**Background**

We supply machine builders who put together finishing cells for welded steel frames. They need a six-axis industrial robot arm with a force-controlled grinding head, delivered as one unit, to dress weld seams and corners. Some will later hang other tools on the same arm. We expect to build 400 a year.

**Goals**

- Payload 60 kg, tool included, with its centre 125 mm ahead of the tool flange and 100 mm to the side.
- Reach 2.05 m from the waist axis to the wrist centre.
- Waist, shoulder and elbow at 150°/s or more; wrist joints at 220°/s.
- Travel: waist ±160°, elbow 220° in all, forearm roll and tool flange ±360° each.
- Path repeated within 0.3 mm at the disc.
- Disc pressed on the work with a set force of up to 200 N, through 15 mm of part error.
- Disc rim speed at least 50 m/s; spindle bearings to last 10,000 h.

**Constraints**

- It bolts to a floor plate of 800 by 700 mm; the base, with its connectors, stays within that.
- Arm and head together at most 500 kg, for the builders' hoists.
- Tool flange to ISO 9409-1-100-6-M8. Discs are 115 mm with a depressed centre and 22.2 mm bore, on pads with an M14 thread.
- Our existing cabinet supplies 400 V drive outputs, 24 V and an RS-485 link. Cells have air at 6 bar.
- Air and signals for the user's equipment are needed near the forearm.
- Safety to ISO 10218-1. The arm must hold its place when power fails, and one person must be able to free each joint.
- Steel and abrasive dust all day, two shifts.
- Factory cost at most 24,000 euros without the cabinet.
- We have general machining, gear cutting, sheet metal, welding, painting and assembly. Foundries, forges, moulders, extruders, platers, heat treaters and electronics makers work for us.

**Design reasoning**

**What sixty kilos at full stretch ask for**

I begin with the arm held out level. The reach divides into 175 mm from the waist axis to the shoulder, a 900 mm lower arm, and a forearm whose wrist centre lies 960 forward of the elbow and 175 above it: 175 + 900 + √(960² + 175²) = 2,051 mm.

The flange stands 135 ahead of the wrist centre, so the payload's centre is √(260² + 100²) = 279 mm away from it. That is 589 N × 0.279 m = 164 Nm on the bend and roll axes, and 59 Nm on the flange's own axis. I estimate the links at 65 kg (lower arm), 90 kg (elbow housing with motors), 25 kg (forearm) and 25 kg (wrist). At the shoulder their weight comes to about 1.96 kNm and the payload adds 1.27, so 3.2 kNm. The elbow sees about 1.18 kNm.

A counterweight is the classic answer at the shoulder. On a 0.4 m tail, balancing half of the arm's own moment takes 250 kg, which breaks the 500 kg limit. So the drive carries it all. A motor of 5,000 rpm allows a ratio of 200 at 150°/s. I take a 171:1 cycloidal reducer and a 24 Nm motor: 24 × 171 × 0.85 = 3.49 kNm, rated at 3.48, and 175°/s at 4,990 rpm.

At the elbow a 10 Nm motor on a 129:1 reducer gives only 1.10 kNm, which is too little. A spur pair of 25 and 31 teeth lifts the ratio to 160 and the torque to about 1.34 kNm. It also sets the motor 42 mm off the axis.

The waist uses the shoulder's motor again, at 137:1. With some 650 kgm² at full stretch, its 3,000 Nm peak gives 4.6 rad/s², so 150°/s takes about 0.6 s.

The lower arm stands on one side only. A fork round the elbow would be stiffer, but the upper arm could not fold past it, and the elbow needs its 220°. The price is twist, since the load's plane lies about 205 mm from the arm's middle. The arm is therefore a closed box, about 148 by 125 in its middle, with 10 mm walls. The shoulder's 7 kNm peak bends it there to at most 7,000 Nm / 167 cm³ = 42 MPa.

**Turning the wrist without cables in it**

Motors in the wrist would need their cables to twist through ±360° of roll. Even over 0.8 m that is 450° a metre, and good robot cable takes 360. So all three wrist motors stand on one plate in the elbow housing, and only shafts go forward: a 30 mm tube for bend and a 15 mm shaft inside it for turn.

Roll must leave its middle free for these. A hollow precision reducer would do it, but we cut gears ourselves and the cost aim is tight, so I use two spur stages, 12:89 and 14:120, or 63.6:1. Their play goes straight to the disc, which can be 460 mm off the roll axis. With each tooth 0.08 thin, as hobbed, the last pair alone gives 0.16 × 460/90 = 0.8 mm. So both pairs are lapped, and the layshaft's front bearing lies in an eccentric cup with a lever that takes up the play.

In the fork, bevel pairs send the two drives into the cheeks, and spur trains take them to the bend axis. The right one drives a 40:1 reducer in the tilt housing, rated 245 Nm. The left one must get past this reducer, so a 51-tooth crown wheel reaches round it to a pinion and a 63:1 reducer behind the flange.

The forearm is A356, because its mass hangs beyond the elbow. With the load doubled for acceleration, its slim part carries about 1,100 Nm / 52 cm³ = 21 MPa.

**Eight lines through a waist that turns**

The lines rise through a 52 mm tube in a hollow waist reducer. Clamped straight below, at the bottom plate, they would have 342 mm to twist in: 526° a metre at ±180°. I let them hang in a free bow 585 mm long between two rubber glands, one in the tube's top and one in a bracket on the connector plate. That gives 308° a metre, and about 327 on the innermost line, which is some 550 long. It needs cable rated for ±360° a metre.

One harness goes on up the lower arm and crosses the elbow in a slack loop. Air and signals for the user end in a connector under the forearm.

The static tilt on the waist bearings is about 3.7 kNm, and I order them for 7. Three feet carry it to the floor. Each lies at least 387 mm from the line through the other two, so 7 kNm pulls 18 kN on one foot, or 9 kN on each of its two M16 bolts.

**Pressing gently with a heavy arm**

An arm of this mass cannot feel 200 N through its gear friction. The head therefore has a short slide of its own. An electric linear drive would hold force well, but it heats while it holds and costs more than a 32 mm air cylinder with a proportional valve. 200 N needs 200/804 mm² = 2.5 bar. The disc's rim can lie 160 mm from the cylinder's line, so the guide takes 32 Nm; over blocks 100 apart that is 160 N on each of four, light work for size 15 rails. A felt wiper and purge air keep dust out.

The spindle runs at 10,000 rpm. The bearing next to the disc, a 6005, locates the shaft and takes the thrust; the tail bearing slides under disc springs. At 250 N I estimate an equivalent load of 0.42 kN, so (11.9/0.42)³ million turns, or about 38,000 h.

**Four hundred sets of castings**

At this volume die-casting tools for pieces of this size would not pay, and weldments would need stress relief and more machining. Seven structural pieces are sand-cast ductile iron; forearm, rear cover and elbow motor cover are sand-cast aluminium. Each gets draft and a few millimetres of stock on its joint faces, and the cored ones have openings that hold their cores. Gears are 16MnCr5, hobbed or milled, then hardened. The head's plates are milled 6061. Motors, reducers, bearings, rails and cylinder are bought.

Base, frame and lower arm go up in turn. The upper arm is built on the bench and hoisted on, then the wrist is screwed to the forearm as one unit. The harness is pulled in next, before the covers. The head comes off whole with six M8 screws. The wrist motors come out through the rear of the elbow housing.

**Against the brief**

- Payload: met on estimated masses at the elbow, with 1.18 of 1.34 kNm, and at bend and roll, with about 170 of 200 Nm, the wrist's own weight included. Not shown at the shoulder: 3.2 of 3.48 kNm leaves 8% on guessed masses. These must be worked out from the model before release, and the first arm weighed. If they grow, the shoulder needs a stronger motor.
- Reach: met, 2,051 mm.
- Speed: met, 175°/s for the main axes, 250 and 360°/s in the wrist, as short-time values, where 150 and 220 are asked.
- Travel: met by the bare arm, with waist ±180°, elbow 255°, roll and flange ±400°. The head's six hanging lines may stop roll and flange sooner; how far both turn with them is to be worked out.
- Repeating within 0.3 mm: to be tested.
- Force and part error: the slide gives both: 20 mm, and up to 400 N, which leaves 200 even when the disc points up and the cylinder lifts some 8 kg. How evenly it holds the force is to be tested. Grinding at 200 N without a break is missed, because the spindle does not hold it for long. At a cutting ratio of 0.3 the rim asks 3.5 Nm, under its 4 Nm peak but over its rated 1.4, which suits about 80 N. Full force is for bursts. To hold it, the spindle needs a motor rated for 3.5 Nm, or 3.7 kW at 10,000 rpm, which makes the carriage heavier and the inverter larger. The cutting ratio is a guess, to be measured on a weld seam before that motor is chosen. Spindle body, carriage and slide are then to be worked out for its length and weight.
- Rim speed: met, 60 m/s. Bearing life: fatigue allows 38,000 h where 10,000 are asked, but the grease's life at 10,000 rpm in a warm spindle isn't shown. It must be worked out, then tested.
- Footprint: met without the cable plugs, about 727 by 605 mm. They have 73 mm left at the rear, to be checked once the plugs are chosen.
- Mass: met by estimate, 425 kg for the arm and 14 for the head, so 439 of 500.
- Flange, disc and pad: met, with six M8 on a 100 mm circle, a 22.2 mm bore and an M14 thread. User's lines: met, at the connector under the forearm. Supply: met for the arm only. Spindle and slide need a control box of their own in the cell, with six lines hung from an overhead balancer. Will the machine builders take this box as part of the cell, or must our cabinet drive the head too?
- Safety: every axis has a brake and a release button sunk in a well. The shoulder motor's brake must hold 3,200/171 = 19 Nm, or 25 with the factor of 1.3 usual for hanging loads, to be tested. On the cabinet's 24 V alone the buttons would be dead in a full power cut, with someone perhaps trapped by the arm. So a 24 V backup battery sits on the base cover just below them, and feeds the brakes only through them. I estimate 1.5 A for the largest brake, of 5 A for all six, so its 0.8 Ah can hold a joint free for 0.8/1.5 = 0.53 h, or about 30 minutes. That frees each brake, but a freed shoulder sinks under up to 3.2 kNm. How one person props the arm first, and then moves each joint, must be settled before release. The cabinet keeps the battery charged, and it must be tried at every yearly service. Assessment to ISO 10218-1 is still to be done.
- Dust: to be tested.
- Cost: not costed, and to be set against the 24,000 euros before release. Our own spur gears for roll, the air cylinder, the repeated motors and sand casting serve it.

Some weak spots stay open. Near the ends of travel the harness bends to about 4.4 diameters at the shoulder and 5.2 at the elbow, under the 7.5 for full flexing life. It needs a longer loop there, or less travel; the elbow has 35° more than asked. The shoulder's peak torque, with the 0.5 kNm that its offset adds, tilts the waist bearings with 7.5 kNm, over their 7. So the controller must hold that peak lower, or stronger bearings must be ordered. The drive shafts' seals run at about 5 m/s on hardened tracks. The foundry must prove the heavy corners of the castings sound on first samples.

The stronger spindle motor is not in the model that follows. It holds up the grinding head, and so the delivery of arm and head as one unit.

design.py (build123d, millimetres) builds the pieces and their assembly, and ends with product, the parts list, where each made piece names the folder of its shop programs. Its other words: bodies: what moves as one, the first standing still; joins: how the copies of a body hold; joints: a tree, each at 0 in the pose drawn; stops: copies that meet at the end of a range; couples: gears, screws, belts and cables; followers: pushed along until they touch; cables: drawn only; order: each copy with the way it comes from, and how far; show: about six seconds of the product at work; stands: false if it is held, hung or bolted down; mounted: what a wall, door or bench holds; pushed: stays until it is moved on; yearly: how many are made in a year; spec: the ratings, loads, sizes and flows of such a product; turn: leaves its place by turning; drives: what moves each axis; tools: tool points with their payload. Part 1 of 5:

FILE: design.py
"""Six-axis industrial arm, 60 kg and 2.05 m, with a force-compliant grinding head.

Each link has its own frame: x forward, y to the robot's left, z up, with the lower arm upright and the forearm level.
A place across an axis is (y, z) for X, (x, z) for Y and (x, y) for Z. A profile is (radius, place along the axis).
A third number at a corner rounds it; LEAD chamfers it.
"""

import math
from collections import namedtuple
from functools import cache

from build123d import *


Bolts = namedtuple("Bolts", "axis at points d length grip head", defaults=["ISO4762"])  # axis: the side of the heads; at: the joint face
Seat = namedtuple("Seat", "axis top floor d centre", defaults=[(0, 0)])  # a bore that opens toward axis
Holes = namedtuple("Holes", "axis top floor d points")
Trough = namedtuple("Trough", "axis top floor inner outer centre", defaults=[(0, 0)])  # a ring-shaped pocket between two radii
BACKLASH, LAPPED = 0.08, 0.01  # off a tooth's thickness: as hobbed, and in a pair that is lapped and set
Gear = namedtuple("Gear", "module teeth start end bore shift backlash", defaults=[0, BACKLASH])
Mitre = namedtuple("Mitre", "module teeth mate face root", defaults=[1.4])  # a bevel gear, square to a mate of so many teeth; root: the dedendum in modules
Bearing = namedtuple("Bearing", "bore outside width")  # also of seals and bushes
Key = namedtuple("Key", "width height depth length form", defaults=["A"])  # A has round ends; B has square ones and bears over its whole length
Motor = namedtuple("Motor", "side length pilot pitch screw flange collar shaft end tap")
Ring = namedtuple("Ring", "axis at bore")  # an O-ring in a face that looks toward axis


def polar(r, angle, centre=(0, 0)):
    return centre[0] + r * math.cos(math.radians(angle)), centre[1] + r * math.sin(math.radians(angle))


def circle_of(r, count, start=0, step=None, centre=(0, 0)):
    return [polar(r, start + k * (step or 360 / count), centre) for k in range(count)]


def four(a, b, centre=(0, 0)):
    return [(centre[0] + i * a / 2, centre[1] + j * b / 2) for i, j in ((-1, -1), (1, -1), (1, 1), (-1, 1))]


def oblong(u0, u1, v0, v1, r=0):
    return [(u0, v0, r), (u1, v0, r), (u1, v1, r), (u0, v1, r)]


def centres(a, b):
    return a.module * (a.teeth + b.teeth) / 2


def snug(bearing):
    return bearing.outside - SNUG


def sliding(bearing):
    return bearing.outside + 2 * SLIP


def tip(gear):
    return gear.module * (gear.teeth / 2 + 1 + gear.shift)


# ---------------------------------------------------------------- axes and pose
SHOULDER_OUT, SHOULDER_UP, LOWER_ARM, ELBOW_UP, FOREARM, FLANGE_OUT = 175, 495, 900, 175, 960, 135
SHOULDER_ANGLE, ELBOW_ANGLE, BEND_ANGLE = 40, 39, -82
AXIS_2, AXIS_3, AXIS_4 = (SHOULDER_OUT, SHOULDER_UP), (0, LOWER_ARM), (0, ELBOW_UP)

# ---------------------------------------------------------------- standards and fits
STOCK = 3  # machining stock on castings
TOOLING_HOLE = 6.6  # for the screws that hold a casting on the machine's plate
LEAD = -0.5  # lead-in chamfer
TIGHT, SLIP, SHRUNK = 0.005, 0.01, 0.015  # on the radius: k5 bearing seat, location fit, a hub that is shrunk on
SNUG, DRIVEN, BONDED = 0.01, 0.03, 0.06  # on the diameter: the light press of an outer ring, the hole that keeps a dowel, room for adhesive
CENTRE_DEPTH, END_FLOAT = 4, 0.5
PITCH = {3: 0.5, 4: 0.7, 5: 0.8, 6: 1, 8: 1.25, 10: 1.5, 12: 1.75, 14: 2, 16: 2}
CLEARANCE = {3: 3.4, 4: 4.5, 5: 5.5, 6: 6.6, 8: 9, 10: 11, 12: 13.5, 16: 17.5}
HEAD = {3: 5.5, 4: 7, 5: 8.5, 6: 10, 8: 13, 10: 16, 12: 18, 16: 24}  # ISO 4762
SOCKET = {3: 2.5, 4: 3, 5: 4, 6: 5, 8: 6, 10: 8, 12: 10, 16: 14}
BUTTON = {3: (5.7, 1.65, 2), 4: (7.6, 2.2, 2.5), 6: (10.5, 3.3, 4)}  # ISO 7380: across, high, socket
COUNTERBORE = {3: 6, 4: 8, 5: 9.5, 6: 11, 8: 14.5, 10: 17.5, 12: 20}
KEY_4, KEY_5, KEY_5_LONG, KEY_6, KEY_8, KEY_10 = Key(4, 4, 2.5, 8, "B"), Key(5, 5, 3, 12), Key(5, 5, 3, 25), Key(6, 6, 3.5, 22), Key(8, 7, 4, 20), Key(10, 8, 5, 20)  # DIN 6885
KEY_OF = {12: KEY_4, 16: KEY_5, 17: KEY_5_LONG, 19: KEY_6, 25: KEY_5, 28: KEY_8, 60: KEY_10, 76: KEY_8}
CORD, GROOVE_WIDTH, GROOVE_DEPTH = 2.5, 3.4, 2  # O-rings
B608, B6001, B6002, B6005, NJ203 = Bearing(8, 22, 7), Bearing(12, 28, 8), Bearing(15, 32, 9), Bearing(25, 47, 12), Bearing(17, 40, 12)
NJ_RACE, NJ_RIB, NJ_RIB_WIDTH, NJ_SHOULDER = 22.1, 25, 2.5, 32.4  # the NJ 203 E's loose inner ring with its one rib, and the bore of its outer ring
B3203, B6811, B7013 = Bearing(17, 40, 17.5), Bearing(55, 72, 9), Bearing(65, 100, 18)
SNAP_RING, SNAP_THICK, SNAP_DEPTH, SNAP_RECESS = 44.6, 1.12, 3.18, 45.5  # the ISO 464 ring of the 3203 NR, which bears so deep below the bearing's face
PLUG, PLUG_PITCH, PLUG_LENGTH, PLUG_SEAT = 12, 1.5, 8, 20  # oil plugs, M12x1.5
END_SCREWS = {4: (10, 16, 1.2), 5: (16, 22, 2), 6: (16, 28, 2.5), 8: (20, 36, 3)}  # length, washer across and thick
FITTING, FITTING_PITCH, FITTING_LENGTH, FITTING_HOLE = 12, 1, 10, 12.4  # connectors and air fittings, M12x1
EARTH_LUG = 1.5  # a ring terminal with its toothed washer

# ---------------------------------------------------------------- motors and gears
MAIN_MOTOR = Motor(150, 315, 130, 116, 10, 16, 10, 28, 40, 8)
ELBOW_MOTOR = Motor(120, 196, 95, 98, 8, 12, 8, 19, 34, 6)
WRIST_MOTOR = Motor(80, 156, 64, 64, 6, 8, 27, 16, 50, 5)
ROLL_MOTOR, ROLL_SHANK, ROLL_SHANK_END = WRIST_MOTOR._replace(collar=9), 12, -12  # its shaft ends at the collar and is bored for the pinion's shank
MOTOR_SPIGOT, PLUG_BACK, PLUG_OUT, SOCKET_HEIGHT = 4, 34, 116, 10
WAIST_PINION, WAIST_WHEEL = Gear(2, 38, 20, 42, 28), Gear(2, 87, 8, 28, 76)
ELBOW_PINION, ELBOW_WHEEL = Gear(1.5, 25, 10, 27, ELBOW_MOTOR.shaft, 0.3), Gear(1.5, 31, 0, 15, 16, -0.3)
ROLL_PINION, LAY_WHEEL = Gear(1.25, 12, ROLL_MOTOR.collar, 24, 0, 0.4, 3 * LAPPED), Gear(1.25, 89, 0, 12, 16, -0.4, 3 * LAPPED)
LAY_PINION, ROLL_WHEEL = Gear(1.5, 14, 75, 106, 0, 0.4, LAPPED), Gear(1.5, 120, 0, 28, 60, -0.4, LAPPED)  # both roll pairs are lapped after hardening
SPUR_PLAY, BEVEL_PLAY = 1.5 * LAPPED, 2 * LAPPED  # the gears of axes 5 and 6 are lapped in sets after hardening, and each mesh is set to twice this
WRIST_PINION, BEND_GEAR, TURN_GEAR = (Gear(1.5, *sizes, 0, SPUR_PLAY) for sizes in ((38, 0, 12, 16), (40, 0, 12, 25), (40, 3, 15, 12)))
CHEEK_PINION, CHEEK_IDLER, CHEEK_WHEEL = (Gear(1.5, teeth, 1, 11, bore, 0, SPUR_PLAY) for teeth, bore in ((20, 12), (26, B608.outside), (40, 12)))
WAIST_PINION_WEB, WRIST_PINION_HUB, IDLER_LIP = 31, 27, 2.5
LAY_DISH, LAY_HUB_FROM, LAY_HUB_END = 47, 14, 29  # the lay wheel is dished, so that its rim meets the pinion 17 from the motor's flange
SMALL_MITRE, LARGE_MITRE = Mitre(2, 18, 18, 7), Mitre(2.5, 24, 24, 10)
CROWN_WHEEL, CROWN_PINION = Mitre(2.5, 51, 18, 6, 1.2), Mitre(2.5, 18, 51, 6)  # they take the drive of axis 6 round the bend reducer
MITRE_FRONT, MITRE_BACK, RING_MITRE_BACK = 25.5, 40, 68  # from the cone's apex
GAP_RUN = 1.6  # a bevel gear's gaps run in from the heel by so many face widths
GAP_MILL = 1.5  # at the toe their roots are as wide as this cutter
PINION_OUT, CROWN_BACK, CROWN_HUB = 36, 32, 14  # the crown pinion's seat lies so much further from the apex than a mitre gear's
CROWN_TROUGHS = [Trough("-Z", 18, 23.5, 48, 58.8), Trough("+Z", CROWN_BACK, 22.5, CROWN_HUB, 44)]  # inside the teeth, and round the trunnion
WAIST_RATIO, SHOULDER_RATIO, ELBOW_RATIO, BEND_RATIO, TURN_RATIO = 60, 171, 129, 40, 63

# ---------------------------------------------------------------- base
WAIST_FACE, FOOT_TOP, BASE_REAR, POST_TOP = 240, 38, -335, 275
BASE_PROFILE = [(0, -STOCK), (242, -STOCK), (238, 96, 12), (222, 125, 6), (135, 154, 8), (135, 206, 10), (158, 224, 3), (157, WAIST_FACE + STOCK), (0, WAIST_FACE + STOCK)]
SILL, SILL_TOP, BOTTOM_D, BOTTOM_SHEET = 197, 16, 428, 2  # a plate on a sill closes the base from below
BOTTOM_SEAT = Seat("-Z", 0, 6, BOTTOM_D + 2)
BOTTOM_BOLTS = Bolts("-Z", BOTTOM_SEAT.floor, circle_of(SILL + 9, 12, 15), 6, 12, BOTTOM_SHEET, "ISO7380")
BASE_ROOM = [(0, -40), (SILL - 2, -40), (SILL, -STOCK), (SILL, SILL_TOP), (229.5, SILL_TOP), (227, 92, 12), (214, 116, 10), (120, 146, 14), (120, WAIST_FACE + STOCK), (117, 280), (0, 280)]
RIB_ANGLES, RIB_WIDTH = [s * a for s in (1, -1) for a in (19, 38, 57, 76, 93, 127)], 26
RIB = [(125, 120), (223, 118), (221, 140, 3), (125, 168)]
FEET = [(0, 343), (110, 300), (-110, 300)]  # angle, reach
FOOT_HALF, GUSSET_REACH, SCOOP_HALF, SCOOP_BACK = 67, 276, 49, 168
TOE, TOE_TOP = oblong(330, 359, -45, 45, 8), 14
FLOOR_HOLES = Holes("+Z", FOOT_TOP, -STOCK, 18.5, [(322, 0), (282, 0), *[polar(r, a) for a, _ in FEET[1:] for r in (270, 228)]])  # M16 bolts
SLEEVE_SEATS = Holes("-Z", 0, 12, 25, FLOOR_HOLES.points[::2])  # for guide sleeves
BOX_ROWS = [(-STOCK, BASE_REAR - 6, -150, 208), (178, BASE_REAR - 2, -156, 203), (205, BASE_REAR + 6, -165, 130)]  # z, rear, front, half width
BOX_WALL, PANEL_Y, PANEL_Z, PANEL_WIDTH, PANEL_HEIGHT, PANEL_SHEET, PANEL_LAP = 10, 90, 92, 172, 148, 4, 18
STOP_X, STOP_Y, STOP_PIVOT, STOP_D, STOP_ABOVE, STOP_BELOW, STOP_SWING = 238, -30, 335, 18, 11, 71, 24
STOP_GUSSET = [(200, 8, 72), (250, 6, 9)]  # z, half thickness, half length: it spreads a blow on the stop over the roof
PANEL_BOLTS = Bolts("-X", BASE_REAR, [p for s in (1, -1) for p in four(PANEL_WIDTH - PANEL_LAP, PANEL_HEIGHT - PANEL_LAP, (s * PANEL_Y, PANEL_Z))], 6, 12, PANEL_SHEET, "ISO7380")
PANEL_OUT = BASE_REAR - PANEL_SHEET
POWER_INLET = (PANEL_Y, PANEL_Z + 24)
INLET_WINDOW = [(*p, 2) for p in four(82, 35, POWER_INLET)]  # size 16 B bulkhead housing
INLET_BOLTS = Bolts("-X", PANEL_OUT, four(103, 32, POWER_INLET), 4, 10, 5)
BASE_SOCKETS = [(PANEL_Y + dy, PANEL_Z - 30) for dy in (-40, 0, 40)]  # measuring link, customer signals, air
BOARD, STANDOFF, STANDOFF_D = 1.6, 10, 4.2
BOARD_X = PANEL_OUT + STANDOFF
MEASURING_BOARD, MEASURING_AT = (124, 68), (-PANEL_Y, PANEL_Z - 19)
BRAKE_BOARD, BRAKE_AT = (124, 34), (-PANEL_Y, PANEL_Z + 36)
BOARD_EDGE, BOARD_CORNER, BUTTON_PITCH, BUTTON_ROW = 5, 2, 18, 12
MEASURING_HOLES = four(MEASURING_BOARD[0] - 2 * BOARD_EDGE, MEASURING_BOARD[1] - 2 * BOARD_EDGE)
BRAKE_HOLES = four(BRAKE_BOARD[0] - 2 * BOARD_EDGE, BRAKE_BOARD[1] - 2 * BOARD_EDGE)
BUTTONS = [((k - 2.5) * BUTTON_PITCH, BUTTON_ROW) for k in range(6)]
BUTTON_HOLES = Holes("-X", PANEL_OUT, BASE_REAR, 13, [(BRAKE_AT[0] + u, BRAKE_AT[1] + v) for u, v in BUTTONS])
GUARD_AT, GUARD_THICK = (BRAKE_AT[0], BRAKE_AT[1] + BUTTON_ROW), 8  # each brake button lies at the bottom of a well that only a fingertip enters, ISO 10218-1
GUARD, GUARD_RELIEF, GUARD_RELIEF_DEPTH = [(*p, 4) for p in four(140, 26, GUARD_AT)], [(*p, 6) for p in four(109, 19, GUARD_AT)], 2.5
GUARD_WELLS = Holes("-X", PANEL_OUT - GUARD_THICK, PANEL_OUT, 15, BUTTON_HOLES.points)
GUARD_BOLTS = Bolts("-X", PANEL_OUT, circle_of(64, 2, centre=GUARD_AT), 4, 12, GUARD_THICK, "ISO7380")
MEASURING_PLUGS, BRAKE_PLUG = {"link": (50, 14), "battery": (50, -12), "waist": (-42, -26), "shoulder": (-21, -26), "arm": (16, -26)}, (0, -9)
BOARD_BOLTS = Bolts("+X", BOARD_X, [(at[0] + u, at[1] + v) for at, holes in ((MEASURING_AT, MEASURING_HOLES), (BRAKE_AT, BRAKE_HOLES)) for u, v in holes], 3, 8, BOARD, "ISO7380")
EARTH_BOLT = Bolts("+Z", BOX_WALL, [(BASE_REAR + 36, PANEL_Y + 56)], 6, 10, EARTH_LUG)
BATTERY_AT = (PANEL_Y, PANEL_Z - 6)
BATTERY_BOLTS = Bolts("+X", BASE_REAR, [(BATTERY_AT[0] + s * 42, BATTERY_AT[1]) for s in (-1, 1)], 4, 8, 4, "ISO7380")
BACKUP_AT, BACKUP_PLUG, BACKUP_PLUG_D = (-PANEL_Y, PANEL_Z - 1), (BRAKE_AT[0] - 24, BRAKE_AT[1] - 10), 10  # it feeds the brake buttons in a power cut; its plug goes through the base cover into the back of the brake board
BACKUP_BOLTS = Bolts("-X", PANEL_OUT, four(136, 48, BACKUP_AT), 4, 8, 4, "ISO7380")

# ---------------------------------------------------------------- waist and turning frame
FRAME_UNDER, FRAME_FACE, FRAME_DECK, WAIST_MOTOR_FACE = 305, 310, 357, 372
WAIST_FLANGE, WAIST_BOTTOM, WAIST_WHEEL_AT = 150, 224, 313
WAIST_FACING, UNDER_FACING, TUBE_FACING, MOTOR_FACING = 318, 274, 84, 204
WAIST_MOTOR_AT = (-centres(WAIST_PINION, WAIST_WHEEL), 0)
WAIST_SEAT = Seat("+Z", WAIST_FACE, WAIST_BOTTOM - 2, 250)
WAIST_CASE_BOLTS = Bolts("+Z", WAIST_FACE, circle_of(139, 16, 11.25), 10, 30, 15)
WAIST_CARRIER_BOLTS = Bolts("-Z", FRAME_FACE, circle_of(104, 12, -132, 24), 12, 90, 72)
WAIST_CARRIER_SEAT = Seat("-Z", FRAME_UNDER, FRAME_FACE, 236)
WAIST_CASE_RING, WAIST_CARRIER_RING = Ring("-Z", WAIST_FACE, 255), Ring("+Z", FRAME_FACE, 185)  # each inside its ring of screws
WAIST_GEAR_ROOF, TUBE_OUTSIDE, TUBE_BORE, TUBE_BOTTOM, TUBE_TOP = 345, 60, 52, 215, 360
WAIST_GEAR_ROOM = Seat("-Z", FRAME_FACE, WAIST_GEAR_ROOF - 2, 181)
TUBE_SEAL, TUBE_SEAL_AT = Bearing(58, 72, 8), WAIST_BOTTOM + 4
GLAND_SUNK, GLAND_PROUD, GLAND_GRIP = 12, 4, 0.4  # a rubber gland seals the tube's top; it is so much over the tube's bore, and its holes so much under their lines
LINES = {"waist power": (10, polar(18, 100)), "waist resolver": (8, polar(18, 142)), "shoulder power": (10, polar(18, 12)), "shoulder resolver": (8, polar(18, 56)),
         "arm power": (14, (0, 0)), "arm resolvers": (10, polar(18, -36)), "customer signals": (10, polar(18, -84)), "customer air": (8, polar(18, -128))}  # diameter, place in the tube
# The lines are PUR robot cables and hose, rated for 360 degrees of torsion a metre each way and for flexing at 7.5 diameters. A second gland grips them in a bracket on the connector plate.
# From there to the tube's gland they hang free, untied and greased, in a bow that takes the waist's twist over its whole length
ANCHOR_AT, ANCHOR_Y, ANCHOR_PHASE, ANCHOR_EYE, ANCHOR_CORNER, ANCHOR_FOOT, ANCHOR_FOOT_HALF = (-260, 82), 27, -135, 32, 30, BASE_SOCKETS[0][1], 23
ANCHOR_SEAT, ANCHOR_SOLE = Seat("-Y", ANCHOR_Y, ANCHOR_Y + GLAND_SUNK, TUBE_BORE, ANCHOR_AT), (ANCHOR_Y + GLAND_SUNK / 2, ANCHOR_FOOT)
ANCHOR_BOLTS = Bolts("-X", BASE_REAR, circle_of(17, 2, 90, centre=ANCHOR_SOLE), 4, 12, PANEL_SHEET, "ISO7380")
ANCHOR_PIN, ANCHOR_PIN_SUNK, ANCHOR_PIN_HOLE = 4, 6, 4.3  # two dowels place the bracket on the plate
ANCHOR_PINS = Holes("-X", BASE_REAR, BASE_REAR + ANCHOR_PIN_SUNK + 0.5, ANCHOR_PIN - DRIVEN, circle_of(8, 2, 90, centre=ANCHOR_SOLE))
ANCHOR_FRONT, ANCHOR_TOP = ANCHOR_AT[0] + ANCHOR_EYE, ANCHOR_AT[1] + ANCHOR_EYE
ANCHOR = [(BASE_REAR, ANCHOR_FOOT - ANCHOR_FOOT_HALF, 0), (ANCHOR_FRONT, ANCHOR_FOOT - ANCHOR_FOOT_HALF, ANCHOR_CORNER), (ANCHOR_FRONT, ANCHOR_TOP, ANCHOR_CORNER),
          (ANCHOR_AT[0] - ANCHOR_EYE / 2, ANCHOR_TOP, ANCHOR_CORNER), (BASE_REAR, ANCHOR_FOOT + ANCHOR_FOOT_HALF, 0)]
WAIST_DRAIN = Holes("-Z", WAIST_BOTTOM, WAIST_BOTTOM + PLUG_LENGTH + 2, PLUG, [(-70, 0)])  # at the bottom of the bath; with the waist at zero a hose is put on its valve through the base cover's opening
TUBE_SEAT = Seat("-Z", WAIST_GEAR_ROOF, FRAME_DECK + 1, 57)
FRAME_PLATE = [(0, FRAME_UNDER - 5), (135, FRAME_UNDER - 5), (135, 338, 6), (100, FRAME_DECK - 2, 20), (0, FRAME_DECK)]
DRUM_END, DRUM_RIM, DISH, DRUM = -137, 14, 1, 165
DRUM_PROFILE = [(0, DRUM_END - STOCK), (DRUM - 3, DRUM_END - STOCK), (DRUM, 0), (DRUM - 1, DRUM_RIM, 6), (146, DRUM_RIM, 5), (134, DISH, 6), (102, DISH), (99, STOCK), (0, STOCK)]
DRUM_ROOM = [(0, -180), (143, -180), (146, DRUM_END - STOCK), (145, -100, 3), (119, -100), (118, -68, 4), (149, -62, 6), (146, -28, 8), (60, -26, 3), (60, STOCK), (58, 40), (0, 40)]
PEDESTAL_ROWS = [(292, 236, 84, 96), (345, 245, 96, 104), (410, 258, 99, 112)]  # z, front, right, left
CRADLE, WEB_BACK, LUG_BACK, LUG_END = 140, -62, -70, -134
FRAME_WEB = [(-12, 330), (90, 330), (90, 540), (22, 540), (-10, 455)]
DRUM_PAD = oblong(SHOULDER_OUT - 32, SHOULDER_OUT + 24, SHOULDER_UP + 152, SHOULDER_UP + 174, 4)
DRUM_BOSSES = Bolts("+Y", DRUM_RIM + 6, [polar(153, angle, AXIS_2) for angle in (24, 75, 105)], 8, 10, 0)  # for the user's brackets
WAIST_MOTOR_SEAT = Seat("+Z", WAIST_MOTOR_FACE, WAIST_MOTOR_FACE - MOTOR_SPIGOT - 1, MAIN_MOTOR.pilot, WAIST_MOTOR_AT)
WAIST_MOTOR_BOLTS = Bolts("+Z", WAIST_MOTOR_FACE, four(MAIN_MOTOR.pitch, MAIN_MOTOR.pitch, WAIST_MOTOR_AT), 10, 30, MAIN_MOTOR.flange)
SHOULDER_MOTOR_SEAT = Seat("+Y", 0, -MOTOR_SPIGOT - 1, MAIN_MOTOR.pilot, AXIS_2)
SHOULDER_MOTOR_BOLTS = Bolts("+Y", 0, four(MAIN_MOTOR.pitch, MAIN_MOTOR.pitch, AXIS_2), 10, 30, MAIN_MOTOR.flange)
SHOULDER_FACE, ARM_FACE = -97, -160
SHOULDER_RECESS = Seat("-Y", DRUM_END, SHOULDER_FACE, 298, AXIS_2)
SHOULDER_SEAT = Seat("-Y", SHOULDER_FACE, -76, 244, AXIS_2)
SHOULDER_CASE_BOLTS = Bolts("-Y", SHOULDER_FACE, circle_of(137, 16, 11.25, centre=AXIS_2), 12, 40, 23)
SHOULDER_CASE_RING, SHOULDER_CARRIER_RING = Ring("+Y", SHOULDER_FACE, 249), Ring("-Y", ARM_FACE, 120)
SHOULDER_INPUT_END, SHOULDER_INPUT_BOLT = 122, Bolts("+Z", MAIN_MOTOR.end, [(0, 0)], MAIN_MOTOR.tap, 90, 74)
SHOULDER_PLUGS = Holes("+Y", DISH, -29, PLUG, circle_of(112, 2, 90, centre=AXIS_2))
WAIST_PLUGS = Holes("+Y", 88, 46, PLUG, [(WAIST_MOTOR_AT[0] - x, z) for x, z in ((-8, 342), (12, 324))])  # the bath is filled to the upper one, three quarters up the teeth; the lower one empties the pinion's room
STOP_FLOOR = STOP_X - STOP_D / 2 - 0.5
STOP_REACH = STOP_D / 2 / math.cos(math.radians(STOP_SWING))
STOP_POCKET = [(STOP_Y + s * (STOP_REACH + drop * math.tan(math.radians(STOP_SWING))), STOP_PIVOT - drop, 5.5) for s, drop in ((-1, 60), (1, 60), (1, 0), (-1, 0))]
STOP_EYE = Seat("+X", 262, STOP_FLOOR, 31, (STOP_Y, STOP_PIVOT))
PIVOT_SEAT, PIVOT_HOLE = Seat("+X", STOP_FLOOR, STOP_FLOOR - 6, 12, STOP_EYE.centre), 12.2  # the screw's shoulder stands in the casting
STOP_BOLT = Bolts("+X", PIVOT_SEAT.floor, [STOP_EYE.centre], 10, 41, 25)

# ---------------------------------------------------------------- lower arm
ARM_HUB, ARM_INNER, ARM_RIDGE, ARM_WEB, ARM_OUTER, ARM_BACK, ARM_WALL, ARM_SHEET = -140, -143, -195, -182, -232, -275, 10, 2
ARM_ROWS = [(0, 114, -216), (100, 104, -229), (200, 82, -258), (300, 72, -272), (400, 70, -273), (500, 69, -272), (600, 68, -268), (700, 69, -257), (800, 77, -232), (LOWER_ARM, 86, -218)]  # z, half width, outer face
LOWER_HUB = [(0, ARM_HUB + STOCK), (127, ARM_HUB + STOCK), (130, ARM_RIDGE), (113, ARM_OUTER - STOCK), (0, ARM_OUTER - STOCK)]
UPPER_HUB = [(0, ARM_HUB + STOCK), (99, ARM_HUB + STOCK), (101, ARM_RIDGE), (91, ARM_OUTER - STOCK), (0, ARM_OUTER - STOCK)]
LOWER_WELL, UPPER_WELL, WELL_LAP, HUB_FACING, ARM_GATE = 96, 74, 15, 60, -131
LOWER_HUB_SEAT, UPPER_HUB_SEAT = Seat("+Y", ARM_HUB, ARM_FACE, 200), Seat("+Y", ARM_HUB, ARM_FACE, 160, AXIS_3)
SHOULDER_CARRIER_BOLTS = Bolts("-Y", ARM_FACE, circle_of(79, 12, 15), 16, 45, ARM_FACE - ARM_WEB)
ELBOW_CARRIER_BOLTS = Bolts("-Y", ARM_FACE, circle_of(59, 12, 15, centre=AXIS_3), 12, 40, ARM_FACE - ARM_WEB)
LOWER_COVER_BOLTS = Bolts("-Y", ARM_OUTER, circle_of(LOWER_WELL + 8, 4, 0, -60), 6, 12, ARM_SHEET, "ISO7380")
UPPER_COVER_BOLTS = Bolts("-Y", ARM_OUTER, circle_of(UPPER_WELL + 8, 4, 0, 60, AXIS_3), 6, 12, ARM_SHEET, "ISO7380")
DAMPER_D, DAMPER_HEIGHT = 34, 34
DAMPER_SLEEVE, SLEEVE_FLANGE, SLEEVE_LIP = Bearing(8.4, 11, 24), 20, 2  # the screw clamps this steel sleeve, not the rubber
SHOULDER_DAMPER_BOLTS = Bolts("+Y", ARM_HUB, [(-42, 183), (42, 183)], 8, 35, DAMPER_SLEEVE.width)
ARM_LUG, ARM_LUG_TOP = [(-20, 172, 4), (20, 172, 4), (24, 205, 4), (60, 205, 4), (14, 268, 8), (-14, 268, 8), (-60, 205, 4), (-24, 205, 4)], -112
SHOULDER_STOPS = [(-109.5, -1), (169.5, 1)]  # the lugs' faces from upright, and the side on which the metal lies
STOP_LUGS = [[(*polar(r, 90 - angle - side * turn, AXIS_2), 3) for r, turn in ((156, 0), (198, 0), (196, 7), (156, 17))][::-side] for angle, side in SHOULDER_STOPS]
ARM_PAD = Bolts("+X", 85, [(-211, 297), (-179, 297)], 8, 9, 0)
ARM_OUTLET, HARNESS_HOLE, GROMMET_AT, GROMMET_HOLE = (0, 570), 36, (0, 0), 60
HARNESS_BUSH, TUBE_BUSH = Bearing(27, HARNESS_HOLE, 14), Bearing(TUBE_BORE - 3, TUBE_BORE, 10)
ARM_TOOLING = [(s * x, z) for x, z in ((40, 300), (12, ARM_OUTLET[1])) for s in (-1, 1)]  # holes that hold the casting down
ARM_BUNGS = [Holes("+Y", ARM_INNER, ARM_INNER - ARM_WALL, TOOLING_HOLE, ARM_TOOLING[:2]), Holes("-Y", ARM_BACK + 6, ARM_BACK + 6 + ARM_WALL, TOOLING_HOLE, ARM_TOOLING)]
COVER_SPLIT, GROMMET_SLANT = 0.2, 45  # the lower hub cover's halves close round the harness, which enters at a slant

# ---------------------------------------------------------------- elbow housing and gear case
HOUSE_HALF, HOUSE_REAR, HOUSE_FRONT, HOUSE_TOP, HOUSE_UNDER, HOUSE_WALL = 108, -82, 195, 277, 5, 9
ELBOW_FACE, ELBOW_MOTOR_FACE, HOOD_FACE, HOOD_END, LEDGE, PLATE_FRONT = -110, -38, 110, 190, 116, 140
ELBOW_MOTOR_AT = (centres(ELBOW_PINION, ELBOW_WHEEL), 0)
HOUSE_SIDE = [(-40, HOUSE_UNDER, 10), (HOUSE_FRONT + 5, HOUSE_UNDER), (HOUSE_FRONT + 5, HOUSE_TOP), (HOUSE_REAR - 5, HOUSE_TOP - 12), (HOUSE_REAR - 5, 77)]
MOTOR_BOX = [(-37, -81, 14), (112, -93, 14), (170, -90, 10), (186, -20, 14), (186, 30, 14), (166, 104, 10), (-74, 82, 10), (-76, 20, 14)]
HOOD_ROOT = [(-34, -78, 12), (116, -89, 12), (163, 0, 12), (161, 100, 8), (42, 87, 12), (-69, 76, 8), (-72, 20, 12)]
HOOD_TIP = [(-30, -63, 12), (98, -86, 12), (118, -4, 12), (99, 53, 8), (44, 65, 12), (-52, 60, 8), (-64, 24, 12)]
HOOD_WALL, HOOD_SCALLOPS, ELBOW_HUB = 5, (45, -25, 135, 200), 112
HOOD_BOLTS = Bolts("+Y", HOOD_FACE, [(149, 88), (143, -17), (-58, 65), (-44, -23)], 6, 16, 7)
ELBOW_MOTOR_PAD, ELBOW_MOTOR_ROOM = ([(*p, r) for p in four(side, side, ELBOW_MOTOR_AT)] for side, r in ((110, 5.5), (134, 16)))
ELBOW_MOTOR_SEAT = Seat("+Y", ELBOW_MOTOR_FACE, ELBOW_MOTOR_FACE - MOTOR_SPIGOT - 1, ELBOW_MOTOR.pilot, ELBOW_MOTOR_AT)
ELBOW_MOTOR_BOLTS = Bolts("+Y", ELBOW_MOTOR_FACE, four(ELBOW_MOTOR.pitch, ELBOW_MOTOR.pitch, ELBOW_MOTOR_AT), 8, 20, ELBOW_MOTOR.flange)
ELBOW_SEAT, ELBOW_BACK, ELBOW_WHEEL_AT = Seat("-Y", ELBOW_FACE, -82, 180), -84, -72
ANVIL_WAY = 26  # through the elbow reducer's carrier: a post backs the input shaft while its wheel is pressed on, and the arm's hub then closes it
ELBOW_CASE_BOLTS = Bolts("-Y", ELBOW_FACE, circle_of(101, 16, 11.25), 8, 30, 16)
ELBOW_CASE_RING, ELBOW_CARRIER_RING = Ring("+Y", ELBOW_FACE, 185), Ring("-Y", ARM_FACE, 90)
TOP_SCOOP, TOP_BOSS = [(12, 2), (-80, 118), (110, 118)], (22, 16)
TOP_HOLE = Bolts("+Z", HOUSE_TOP + 3, [TOP_BOSS], 8, 10, 0)
REAR_COVER, REAR_CROWN = oblong(-104, 104, 72, 261, 16), 19
REAR_WINDOW, REAR_HOLLOW, REAR_FACING = oblong(-85, 85, 81, 256, 6), oblong(-86, 86, 90, 246, 14), oblong(-120, 120, 68, 280, 10)
MOTOR_WAY = [(-3, 81, 6), (82, 81, 6), (82, 159, 6), (76, 168, 5), (85, 177, 6), (85, 256, 11), (9, 256, 6), (0, 250, 5), (-9, 256, 6), (-85, 256, 11), (-85, 172, 6), (-3, 172, 6)]  # the wrist motors come out through the rear
REAR_BOLTS = Bolts("-X", HOUSE_REAR, [*four(190, 48, (0, 167)), *four(190, 144, (0, 167))], 6, 16, 6)
JUNCTION_AT, JUNCTION_SIZE, JUNCTION_FACE = (-32, 135), (56, 44), -75  # on the housing's right wall, just inside the rear window
JUNCTION_BOLTS = Bolts("-Y", HOUSE_WALL - HOUSE_HALF, [(JUNCTION_AT[0] + s * 18, JUNCTION_AT[1]) for s in (-1, 1)], 4, 16, HOUSE_WALL, "ISO7380")
HARNESS_INLET, INLET_TURN = Holes("-X", -ELBOW_HUB - 1, 16 - ELBOW_HUB, HARNESS_HOLE, [(-13, 0)]), -42  # turned about axis 3 to face the lower arm in mid-range
ELBOW_DAMPER_BOLTS = Bolts("-Y", -126, [(95, 150), (169, 53)], 8, 35, DAMPER_SLEEVE.width)
DAMPER_RIB, DAMPER_RIB_TOP = [(160, 73.5, 4), (187, 66.5, 4), (187, 96, 8), (136, 165, 8), (112.5, 165, 4), (112.5, 135, 4)], -158  # backs both dampers
OUTLET_FACE, OUTLET_END, OUTLET_AT, OUTLET_HOLE = ELBOW_FACE, -168, (138, 222), Holes("-Y", ELBOW_FACE, -96, 28, [(90, 216)])
OUTLET_PAD = oblong(70, 176, 186, 246, 12)
OUTLET_BOLTS = Bolts("-Y", OUTLET_FACE, [(112, 196), (167, 216)], 5, 12, 5)
EQUIPMENT_BOLTS = Bolts("-Y", -HOUSE_HALF, four(80, 70, (5, 210)), 8, 10, 0)  # they close the holes for the user's equipment
LIFTING_HOLE = Bolts("+Y", HOOD_FACE, [(111, 238)], 8, 12, 0)
ROOM_PLUGS = Holes("+Y", HOOD_FACE, 88, PLUG, [(152, -74), (164, -42)])  # into the motors' room, to look for leaked oil
ELBOW_PLUGS = [Holes(axis, -ELBOW_HUB - 1, -84, PLUG, [at]) for axis, at in (("-X", (-73, 0)), ("-Z", (0, -73)))]  # filler and drain
LAY_AT = (0, ELBOW_UP - centres(LAY_PINION, ROLL_WHEEL))
ROLL_MOTOR_AT = polar(centres(ROLL_PINION, LAY_WHEEL), 51, LAY_AT)
BEND_MOTOR_AT, TURN_MOTOR_AT = (polar(centres(WRIST_PINION, BEND_GEAR), a, AXIS_4) for a in (42, 138))
WRIST_MOTORS_AT, MOTOR_FLOAT = [ROLL_MOTOR_AT, BEND_MOTOR_AT, TURN_MOTOR_AT], 0.5  # each motor is slid in its seat until its mesh is set, and then tightened
WRIST_MOTOR_BOLTS = Bolts("-X", LEDGE, [p for at in WRIST_MOTORS_AT for p in four(WRIST_MOTOR.pitch, WRIST_MOTOR.pitch, at)], 6, 18, WRIST_MOTOR.flange)
ROLL_PINION_BOLT = Bolts("+Z", ROLL_SHANK_END - 1, [(0, 0)], 4, 45, ROLL_PINION.end - ROLL_SHANK_END + 1)
WRIST_MOTOR_SEATS = [Seat("-X", LEDGE, PLATE_FRONT, WRIST_MOTOR.pilot + MOTOR_FLOAT, at) for at in WRIST_MOTORS_AT]
MOTOR_PLATE, PLATE_POCKET, BULKHEAD = oblong(-89, 89, 18, 263, 9), oblong(-90, 90, 17, 264, 10), 12
PLATE_BOLTS = Bolts("+X", LEDGE, [(-74, 156), (-30, 136), (-74, 90), (-62, 30), (62, 30), (76, 68)], 6, 25, 13)
RIM_BOLTS = Bolts("+X", LEDGE, [(-83.5, 257), (0, 258), (83.5, 257), (84, 168)], 4, 30, PLATE_FRONT - LEDGE)  # in lugs between the motors' corners
PLATE_DOWELS, CASE_DOWELS, DOWEL, DOWEL_LENGTH, DOWEL_DEPTH = [(-74, 124), (76, 46)], [(-100, 175), (100, 66)], 8, 16, 8.5
DOWEL_SLOT = 9  # a round dowel hole or a spigot locates a piece; the dowel that clocks it stands in a slot so long, which points there
GUIDE_SUNK, GUIDE_PROUD = 12, 16  # the gear case's dowels enter 8 before its shafts' bearings do
CASE_FRONT, CASE_FLOOR, NOSE_END, NOSE = 254, 238, 360, 66
CASE_OUTLINE = [(-HOUSE_HALF, HOUSE_UNDER, 14), (HOUSE_HALF, HOUSE_UNDER, 14), (HOUSE_HALF, HOUSE_TOP - 1, 14), (-HOUSE_HALF, HOUSE_TOP - 1, 14)]
CASE_ROOM = [(-58, 16, 30), (58, 16, 30), (94, 160, 90), (94, 269, 93), (-94, 269, 93), (-94, 160, 90)]
CASE_BOLTS = Bolts("+X", HOUSE_FRONT, [(s * 99.5, z) for s in (-1, 1) for z in (32, 104, 238)], 8, 40, 25)
CASE_NOTCHES = [oblong(min(s * 90, s * 130), max(s * 90, s * 130), z - half, z + half, 9.5) for s in (-1, 1) for z, half in ((32, 11), (104, 18), (238, 20))]
CASE_PLUGS = Holes("+X", CASE_FRONT, CASE_FLOOR - 1, PLUG, [(-30, 32), (-54, 72)])
CASE_PAD = oblong(-66, 48, 9, 84, 8)  # faced for the plugs, the eccentric's lever and the bracket
ZERO_RIB = oblong(-6, 6, HOUSE_TOP - 7, HOUSE_TOP + 1)
BRACKET_Y, BRACKET_THICK, CUSTOMER_AT, CUSTOMER_THREAD = 28, 14, (294, 44), 32
BRACKET_BOLTS = Bolts("+X", CASE_FRONT, [(BRACKET_Y + BRACKET_THICK / 2, CUSTOMER_AT[1] + s * 30) for s in (-1, 1)], 5, 16, 8)
BRACKET = [(x, CUSTOMER_AT[1] + s * z, r) for s in (-1, 1) for x, z, r in ((CASE_FRONT, 36, 0), (CASE_FRONT + 8, 36, 1), (CASE_FRONT + 8, 17, 7.5), (CUSTOMER_AT[0] + 23, 24, 20))[::-s]]

# ---------------------------------------------------------------- forearm and its shafts, along x from axis 3
ROLL_SHAFT_REAR, ROLL_WHEEL_AT, LOCKNUT_AT, REAR_BEARING_AT, FRONT_BEARING_AT, ROLL_FLANGE_AT, BELL_FLOOR = 180, 208, 232, 244, 326, 372, 384
ROLL_THREAD_FROM, ROLL_THREAD_END = LOCKNUT_AT - 1, REAR_BEARING_AT + 2  # the nut clamps the inner rings on a spacer that is ground for 1 kN of preload
PULLER_HOLES = Holes("-Z", ROLL_WHEEL.start, ROLL_WHEEL.end, 8, circle_of(60, 2, 90))
SEAL_AT, ROLL_SEAL = 350, Bearing(80, B7013.outside, 10)
DRIVE_SEAL, REAR_SEAL_AT, FRONT_SEAL_AT, INNER_SEAL = Bearing(30, 42, 7), 197, 745, Bearing(15, 21, 3)  # they keep the two oil baths apart and the forearm dry
TRACK_UNDER, TRACK_LENGTH = 0.1, 12  # their tracks are induction-hardened, and plunge-ground so much under the stock, within the h11 of DIN 3760
DRIVE_TRACK, INNER_TRACK = (seal._replace(bore=seal.bore - TRACK_UNDER) for seal in (DRIVE_SEAL, INNER_SEAL))
DRIVE_BORE, STEADY_AT, STEADY_LENGTH, STEADY_PLAY = 17, 455, 20, 0.2  # a greased bush in the tube's drawn bore keeps the turn shaft from whipping
BELL_MOUTH, WRIST_FACE, SPIGOT_END, FOREARM_FLAT, TUBE_BEARING_AT = 256, 789, 799, 83, 757
FOREARM_PROFILE = [(0, BELL_MOUTH - 2 * STOCK), (92, BELL_MOUTH - 2 * STOCK), (92, 274, 4), (90, 278, 4), (87, 388, 14), (56, 418, 24), (53, 500, 400), (49, 706, 70), (68, 738, 30), (91, 753, 4), (91, WRIST_FACE + 2), (49, WRIST_FACE + 7), (48, SPIGOT_END + STOCK + 1), (0, SPIGOT_END + STOCK + 1)]
FOREARM_ROOM = [(0, 190), (80, 190), (80, 300), (78, 376, 5), (57, 376), (56, 381), (38, 381), (38, 412, 10), (47, 430, 30), (42, 712, 30), (45, 734, 6), (19, 741, 3), (19, 772), (30, 772), (31, 850), (0, 850)]
BELL_SEAT = Seat("-X", 376, BELL_FLOOR, 120)
ROLL_BOLTS = Bolts("-X", BELL_FLOOR, circle_of(50, 10, 18), 8, 25, BELL_FLOOR - ROLL_FLANGE_AT)
WRIST_BOLTS = Bolts("-X", WRIST_FACE, four(100, 110), 10, 40, 24)
WRIST_NOTCHES, NOTCH_FLOOR = [oblong(706, WRIST_FACE - WRIST_BOLTS.grip, min(s * 34, s * 110), max(s * 34, s * 110), 7.5) for s in (-1, 1)], 45
WRIST_PILOT, WRIST_GROOVE_AT = 90, 792
RETAINER, RETAINER_AT, RETAINER_NIP = Bearing(42, 67, 4), TUBE_BEARING_AT + B6005.width, 0.1  # a steel ring clamps the locating bearing, which stands so much proud of its seat
MITRE_ROOM, TUBE_BEARING_SEAT = Seat("+X", SPIGOT_END, RETAINER_AT - RETAINER_NIP, 68), Seat("+X", RETAINER_AT - RETAINER_NIP, TUBE_BEARING_AT, snug(B6005))
RETAINER_BOLTS = Bolts("+X", MITRE_ROOM.floor, circle_of(28, 4, 45), 4, 12, RETAINER.width + RETAINER_NIP)
REAR_ROLL_SEAT = Seat("-X", CASE_FLOOR, REAR_BEARING_AT + B7013.width, snug(B7013), AXIS_4)
FRONT_ROLL_SEAT = Seat("+X", NOSE_END, FRONT_BEARING_AT, snug(B7013), AXIS_4)
LAY_REAR = PLATE_FRONT - B6001.width
FRONT_SEAL_SEAT = Seat("+X", TUBE_BEARING_AT, FRONT_SEAL_AT, DRIVE_SEAL.outside)
# The layshaft's front bearing lies in an eccentric cup. Its lever moves the pinion 0.13 to or from the roll wheel, and is clamped where the play is gone
THROW, LEVER_REACH, LEVER_SWING, LEVER_SLOT, LEVER_THICK, CUP_GROOVE_AT = 0.5, 32, 15, 6, 5, 247
LEVER, LEVER_ARC = oblong(-16, 16, -40, -4, 8), circle_of(LEVER_REACH, 3, -90 - LEVER_SWING, LEVER_SWING)
CUP_SEAT = Seat("+X", CASE_FRONT, CASE_FLOOR, 50, (LAY_AT[0] - THROW, LAY_AT[1]))
LAY_SEAT = Seat("-Z", CASE_FLOOR, CASE_FLOOR + NJ203.width, snug(NJ203), (THROW, 0))
LEVER_BOLT = Bolts("+X", CASE_FRONT, [polar(LEVER_REACH, -90, CUP_SEAT.centre)], 5, 12, LEVER_THICK)
PLATE_SEATS = [Seat("+X", PLATE_FRONT, LAY_REAR - END_FLOAT, sliding(B6001), at) for at in (LAY_AT, AXIS_4)]  # the turn shaft is located at its front end and floats here; the layshaft floats between this floor and its roller bearing's rib
PLATE_RELIEFS = Holes("+X", PLATE_SEATS[0].floor, PLATE_SEATS[0].floor - 0.5, 20, [LAY_AT, AXIS_4])  # they just clear the inner rings: two flat-bottomed holes for the motors' screws end behind the upper one

LAY_WHEEL_AT, BEND_GEAR_AT = 127, 158
LAY_TROUGH = Trough("+X", PLATE_FRONT, LAY_WHEEL_AT - 2, LAY_DISH - 2, 58, LAY_AT)
ROLL_WHEEL_WAY = [(LAY_WHEEL_AT + LAY_HUB_END + 0.5 - ROLL_WHEEL_AT, 0), (0, 10), (-7, 0), (0, 160)]  # from its seat outward: it comes in from the side, between the lay wheel and the roll shaft's end
TROUGH_MOUTH = oblong(-24, 24, 10, 29, 5.5)  # opens the trough squarely where it runs out of the plate's lower edge

# ---------------------------------------------------------------- wrist, from its centre
FORK_ROOT, GAP, CHEEK, CAP_END, CAP, RIB_HALF, RIB_BLEND, COVER_PLAY = WRIST_FACE - FOREARM, 45, 62, 80, 42, 26, 10, 0.5
FORK_ROWS = [(FORK_ROOT - 4, 90, 83, 79), (-150, 87, 82, 74), (-125, 82, 80, 64), (-100, 76, 78, 52), (-75, 70, 76, 38), (-50, 66, 74, 26), (-25, 64, 72, 18), (0, 64, 70, 15),
             (22, 64, 66, 14), (42, 64, 56, 14), (57, 64, 41, 14), (66, 63, 26, 14), (70, 60, 15, 13)]  # x, half width, half height, corner
THROAT = [(90, -95), (90, 95), (-154, 95), (-126, 60, 10), (-102, 58, 10), (-75, 22, 30), (-75, -22, 30), (-102, -58, 10), (-126, -60, 10), (-154, -95)]
CHEEK_PAD, BARREL, TILT_NOSE, TILT_FACE = 54, 71, 43, 78
IDLERS_AT = [(-centres(CHEEK_WHEEL, CHEEK_IDLER) - k * centres(CHEEK_IDLER, CHEEK_IDLER), 0) for k in (0, 1)]
CROSS_AT = (IDLERS_AT[1][0] - centres(CHEEK_IDLER, CHEEK_PINION), 0)
CROSS_X = FOREARM + CROSS_AT[0]
CROSS_BEARING_AT, SHAFT_END = CHEEK - B3203.width, CHEEK + 10.5
# Each idler's pin is eccentric. From the wheel backward it is turned until its mesh is set, and its adhesive then cures;
# the last mesh is set by choosing the cheek pinion from three grades of tooth thickness, 0.02 apart
PIN_THROW, PIN_SHANK, PIN_DEPTH = 0.15, 10, 12
PINS_AT = [(x, z + PIN_THROW) for x, z in IDLERS_AT]
# The wrist is one oil bath: from the root through these ways and the open bearings to both cheeks, and through the trunnion to the tilt housing
OIL_WAYS = [Holes(axis, s * CHEEK, s * 34, 6, [(-100, 15), (-100, -15)]) for axis, s in (("+Y", 1), ("-Y", -1))]
TRUNNION_WAYS = Holes("+Z", CHEEK, 40, 4, circle_of(23.5, 4, 45))
COVER_POINTS = [*circle_of(38, 4, -108, 72), *[(x, s * 21) for x in (-69, -107) for s in (-1, 1)]]  # the rib's screws stand outside the oil, clear of the snap ring's recess
COVER_BOLTS = [Bolts(axis, s * CHEEK, COVER_POINTS, 3, 20, 13.5) for axis, s in (("+Y", 1), ("-Y", -1))]
COVER_POCKETS, COVER_DEPTH, COVER_EDGE = [((0, 0), 33), *[(at, 22.5) for at in IDLERS_AT], (CROSS_AT, 18)], 15, 2
RIB_FACE, CAP_STEP = CAP_END - 1.5, CAP + 0.2  # the round cap stands proud of the rib
FORK_SEAT = Seat("-X", FORK_ROOT, SPIGOT_END - FOREARM + 1, WRIST_PILOT)
CROSS_SEATS = [(Seat(axis, s * CHEEK, s * (CHEEK - SNAP_DEPTH), SNAP_RECESS, CROSS_AT), Seat(axis, s * (CHEEK - SNAP_DEPTH), s * 30, snug(B3203), CROSS_AT)) for axis, s in (("+Y", 1), ("-Y", -1))]
TRUNNION_RECESS, TRUNNION_SEAT = Seat("+Y", CHEEK, CHEEK - 4, 70), Seat("+Y", CHEEK - 4, GAP - STOCK - 1, B6811.bore + 1)
PILOT_SEAT = Seat("-Y", -CHEEK, -GAP + 5, snug(B6002))
BEND_FLANGE, BEND_BODY, BEND_CARRIER, BEND_END = 133, 113, 94, 62 - GAP  # the catalogue size for 245 Nm
BEND_CARRIER_BOLTS, BEND_CARRIER_RING = Bolts("-Y", -GAP, circle_of(25.5, 8, 22.5), 8, 20, 8.5), Ring("-Y", -GAP, 75)
FORK_PLUGS, TILT_PLUGS = Holes("-Z", -79, -36, PLUG, [(-158, 0)]), Holes("-Z", -BARREL - 1.5, -58, PLUG, [(0, 4)])  # the higher one fills and vents, the lower one drains
BEND_ZERO = [Holes("+Y", top, floor, DOWEL, [(56, 0)]) for top, floor in ((CHEEK + 3, GAP - 1), (GAP - 1, GAP - 6))]  # at the axis's zero a gauge pin goes through the cheek into the tilt housing's lid
BEND_RECESS, BEND_SEAT, NOSE_SEAT = Seat("-Y", 1 - GAP, -28, BEND_FLANGE + 1), Seat("-Y", -28, -8, BEND_BODY), Seat("+X", TILT_FACE, 46, 52)
LID_SEAT, CROWN_ROOM, TILT_ROOM = Seat("+Y", GAP - 1, 35, 133), Seat("+Y", 35, 16, 131), 61
TILT_SEAL = Bearing(B6811.bore, B6811.outside, 8)
TILT_BEARING_AT = LID_SEAT.top - TILT_SEAL.width - B6811.width
BEND_CASE_BOLTS = Bolts("-Y", BEND_SEAT.top, circle_of(61.5, 16)[1:], 5, 18, 10)  # the one over the crown pinion is left out
TURN_CASE_BOLTS, TURN_CASE_RING = Bolts("+X", TILT_FACE, circle_of(37, 8, 22.5), 5, 35, 28), Ring("-X", TILT_FACE, 58)
TURN_CASE_END, TURN_FACE, TURN_CARRIER = 114, 118, 60
FLANGE_D, FLANGE_BACK, FLANGE_RECESS, FLANGE_DEPTH, FLANGE_DOWEL = 125, 123, 63, 6, [(0, 50)]  # ISO 9409-1-100-6-M8
FLANGE_BOLTS = Bolts("+X", TURN_FACE, circle_of(21, 8), 6, 14, 4.5)

# ---------------------------------------------------------------- zero marks
# A reamed hole in the link on each side of a joint: side, face, place. They line up at the axis's zero, where a two-pin gauge enters both.
MARK, MARK_DEPTH = 4, 5
WAIST_ZERO = [("+X", 178, (12, POST_TOP - 10)), ("+X", 238, (12, 301))]
SHOULDER_ZERO = [("-X", SHOULDER_OUT - DRUM + 3, (DRUM_END + 7, SHOULDER_UP)), ("-X", -128, (ARM_HUB - 8, 0))]
ELBOW_ZERO = [("-X", -99, (ARM_HUB - 8, LOWER_ARM)), ("-X", 1 - ELBOW_HUB, (ELBOW_FACE + 7, 0))]
ROLL_ZERO = [("+Z", HOUSE_TOP, (CASE_FRONT - 8, 0)), ("+Z", 92, (BELL_MOUTH + 8, 0))]
TURN_ZERO = [("-Z", -TILT_NOSE, (TILT_FACE - 6, 0)), ("-Z", -FLANGE_D / 2, (FLANGE_BACK + 6, 0))]

# ---------------------------------------------------------------- grinding head, from the wrist centre
SLIDE_BACK, SLIDE_FRONT, SLIDE_HALF, SLIDE_BOTTOM, SLIDE_TOP, SLIDE_SHEET, END_PLATE, BED = 185, 288, 85, -97, 230, 2, 10, 197
SLIDE_INSIDE, STROKE, EXTENDED = SLIDE_HALF - SLIDE_SHEET, 20, 3  # the carriage stands so far below the middle of its stroke
ADAPTER_BOLTS = Bolts("+X", FLANGE_OUT, circle_of(50, 6), 8, 25, 14)
ADAPTER_RIM, BED_DOWEL = 160, [(0, -50)]  # the head is built on the bench and comes off whole, by six screws behind the adapter's rim
BED_BOLTS = Bolts("-X", SLIDE_BACK, circle_of(70, 6), 8, 20, 8)
BED_SEAT = Seat("-X", SLIDE_BACK, SLIDE_BACK + 6, 44)
RAIL_Y, RAIL_FROM, RAIL_LENGTH, RAIL, BLOCK_HEIGHT = 52, -82, 200, 15, 28  # size 15 profile rail
BLOCKS_AT = four(2 * RAIL_Y, 100, (0, 16))  # at the top of the stroke they stay 10 below the sockets' leads
RAIL_HOLES = [10 + 60 * k for k in range(4)]
RAIL_BOLTS = Bolts("+X", BED, [(s * RAIL_Y, RAIL_FROM + z) for s in (-1, 1) for z in RAIL_HOLES], 4, 20, 9.7)
MOVING_BACK = BED + BLOCK_HEIGHT
MOVING_FRONT, MOVING_PLATE = MOVING_BACK + 14, oblong(-70, 70, -56, 112, 6)
BLOCK_THREADS = Bolts("+X", MOVING_BACK, four(26, 26), 4, 12, 7.5)
BLOCK_BOLTS = BLOCK_THREADS._replace(points=[(y + u, z + v) for y, z in BLOCKS_AT for u, v in BLOCK_THREADS.points])
POST_D, POST_SINK, CARRIAGE_BACK, CARRIAGE_FRONT, CARRIAGE = 18, 3, 289, 299, oblong(-68, 68, -71, 115, 6)
WIPER, WIPER_SQUEEZE = 3, 0.3  # a felt strip round the carriage's back rings the posts' slots over the whole stroke
WIPER_SEAT = SLIDE_FRONT + WIPER - WIPER_SQUEEZE
CARRIAGE_BOLTS = Bolts("+X", MOVING_FRONT - POST_SINK, BLOCKS_AT, 6, 65, 56)
SLIDE_STOP_AT, SLIDE_STOP_WIDTH, SLIDE_STOP_LENGTH, BUMPER_D, BUMPER_HEIGHT = (0, 44), 16, 40, 12, 8  # a block on the bed, with a bumper toward each end of the stroke
SLIDE_STOP = [(*p, 1) for p in four(SLIDE_STOP_WIDTH, SLIDE_STOP_LENGTH, SLIDE_STOP_AT)]
SLIDE_STOP_BOLTS = Bolts("-X", BED, circle_of(12, 2, 90, centre=SLIDE_STOP_AT), 6, 20, 5.5)
BUMPER_STUDS = [Bolts(axis, SLIDE_STOP_AT[1] + s * SLIDE_STOP_LENGTH / 2, [((MOVING_BACK + MOVING_FRONT) / 2, 0)], 4, 8, 0) for axis, s in (("+Z", 1), ("-Z", -1))]
CYLINDER_X, CYLINDER_SIDE, CYLINDER_BOTTOM, ROD_END, LUG_BOTTOM, LUG_TOP = 256, 47, 150, 135, 92, 108  # ISO 21287, 32 bore
CYLINDER_BOLTS = Bolts("+Z", SLIDE_TOP - END_PLATE, four(32.5, 32.5, (CYLINDER_X, 0)), 6, 12, 3.5)
LUG_BOLTS = Bolts("-X", MOVING_FRONT, [(s * 13, (LUG_BOTTOM + LUG_TOP) / 2) for s in (-1, 1)], 5, 20, 8)
END_POINTS = [((SLIDE_BACK + BED) / 2, y) for y in (-70, 0, 70)]
END_BOLTS = [Bolts("+Z", SLIDE_TOP - END_PLATE, END_POINTS, 5, 16, 4.5), Bolts("-Z", SLIDE_BOTTOM + END_PLATE, END_POINTS, 5, 16, 4.5)]
SHELL_POINTS = [(x, z) for z in (SLIDE_TOP - END_PLATE / 2, SLIDE_BOTTOM + END_PLATE / 2) for x in (206, 237, 268)]
SHELL_BOLTS = [Bolts(axis, s * SLIDE_INSIDE, SHELL_POINTS, 3, 8, SLIDE_SHEET, "ISO7380") for axis, s in (("+Y", 1), ("-Y", -1))]
SLIDE_SOCKETS = [(209, 122), (209, 151)]
PURGE_PORT = Holes("-X", SLIDE_BACK, BED, FITTING, [(70, 104)])  # clean air blows through the slide and out at the wiper
VALVE_AT, SENSOR_AT = (-48, 180), (-22, 115)  # the sensor reads the moving plate's top edge
VALVE_BOLTS = Bolts("+X", BED, [(VALVE_AT[0] + s * 16, VALVE_AT[1] + s * 22) for s in (-1, 1)], 4, 35, 26)
SENSOR_BOLTS = Bolts("+X", BED, [(SENSOR_AT[0], SENSOR_AT[1] + s * 28) for s in (-1, 1)], 4, 25, 16)
SPINDLE_X, SPINDLE_R, STATOR_D, RESOLVER_D = 358, 43, 56, 37
NOSE_BOTTOM, BODY_BOTTOM, BODY_TOP, CAP_BOTTOM, CAP_TOP, CAP_ROOF = -138, -119, 69, 79, 181, 8
STATOR_FROM, STATOR_TO, NOSE_BEARING_AT, TAIL_BEARING_AT, RESOLVER_AT, SPINDLE_END = -78, 34, -125, 61, 72, 83
# The nose bearing locates the shaft and takes the thrust. The nose stops short of the body, so that its screws clamp the outer ring against the body's shoulder
NOSE_SHOULDER, NOSE_ABUTMENT, NOSE_SPIGOT, NOSE_NIP, NOSE_RELIEF = NOSE_BEARING_AT + B6005.width, 42, 52, 0.3, 3
CLIP_GROOVE, CLIP_GROOVE_WIDTH, CLIP_THICK = 23.9, 1.3, 1.2  # a circlip DIN 471 25x1.2 keeps the inner ring on the shaft's shoulder
CLIP_AT = NOSE_BEARING_AT - CLIP_THICK
SPRING, SPRING_FREE, SPRING_FITTED = Bearing(17.3, 27.7, 0.4), 1, 0.65  # the tail bearing slides in its seat under two disc springs in series
SPRINGS_AT = TAIL_BEARING_AT + B6001.width + SPRING_FITTED
SPRING_FLOOR = SPRINGS_AT + SPRING_FITTED
SPINDLE_FACE, SPINDLE_FLATS = NOSE_BOTTOM - 7, 22  # the shaft stands out of the nose by a spanner's thickness
ARBOR_SEAT = Seat("-Z", SPINDLE_FACE, SPINDLE_FACE + 15, 14)  # as for a grinding quill: a ground pilot centres the arbor, and its collar, drawn up with 30 Nm, bears the bending
PAD_TOP, PAD_RIM, PAD_BOTTOM, DISC_BOTTOM, DISC_D = -180, -189, -199, -201, 115
DISC_BORE, DISC_HUB, DISC_DISH, PAD_THREAD = 22.2, 45, 4.6, 14  # a disc with a depressed centre, ISO 603-14, on an angle grinder's M14 nose
NUT_SEAT, NUT_D, NUT_FLANGE, NUT_SPIGOT = DISC_BOTTOM + DISC_DISH, 40, 3.5, 5  # the clamp nut lies in the depression, clear of the work
SADDLE_FROM, SADDLE_TO, SADDLE_BASE, SADDLE_HALF, SADDLE_WRAP = -20, 60, 50, 36, 50
SADDLE_BOLTS = Bolts("-X", SPINDLE_X - SPINDLE_R, [(0, SADDLE_FROM + 10 + 20 * k) for k in range(4)], 5, 18, 9.5)
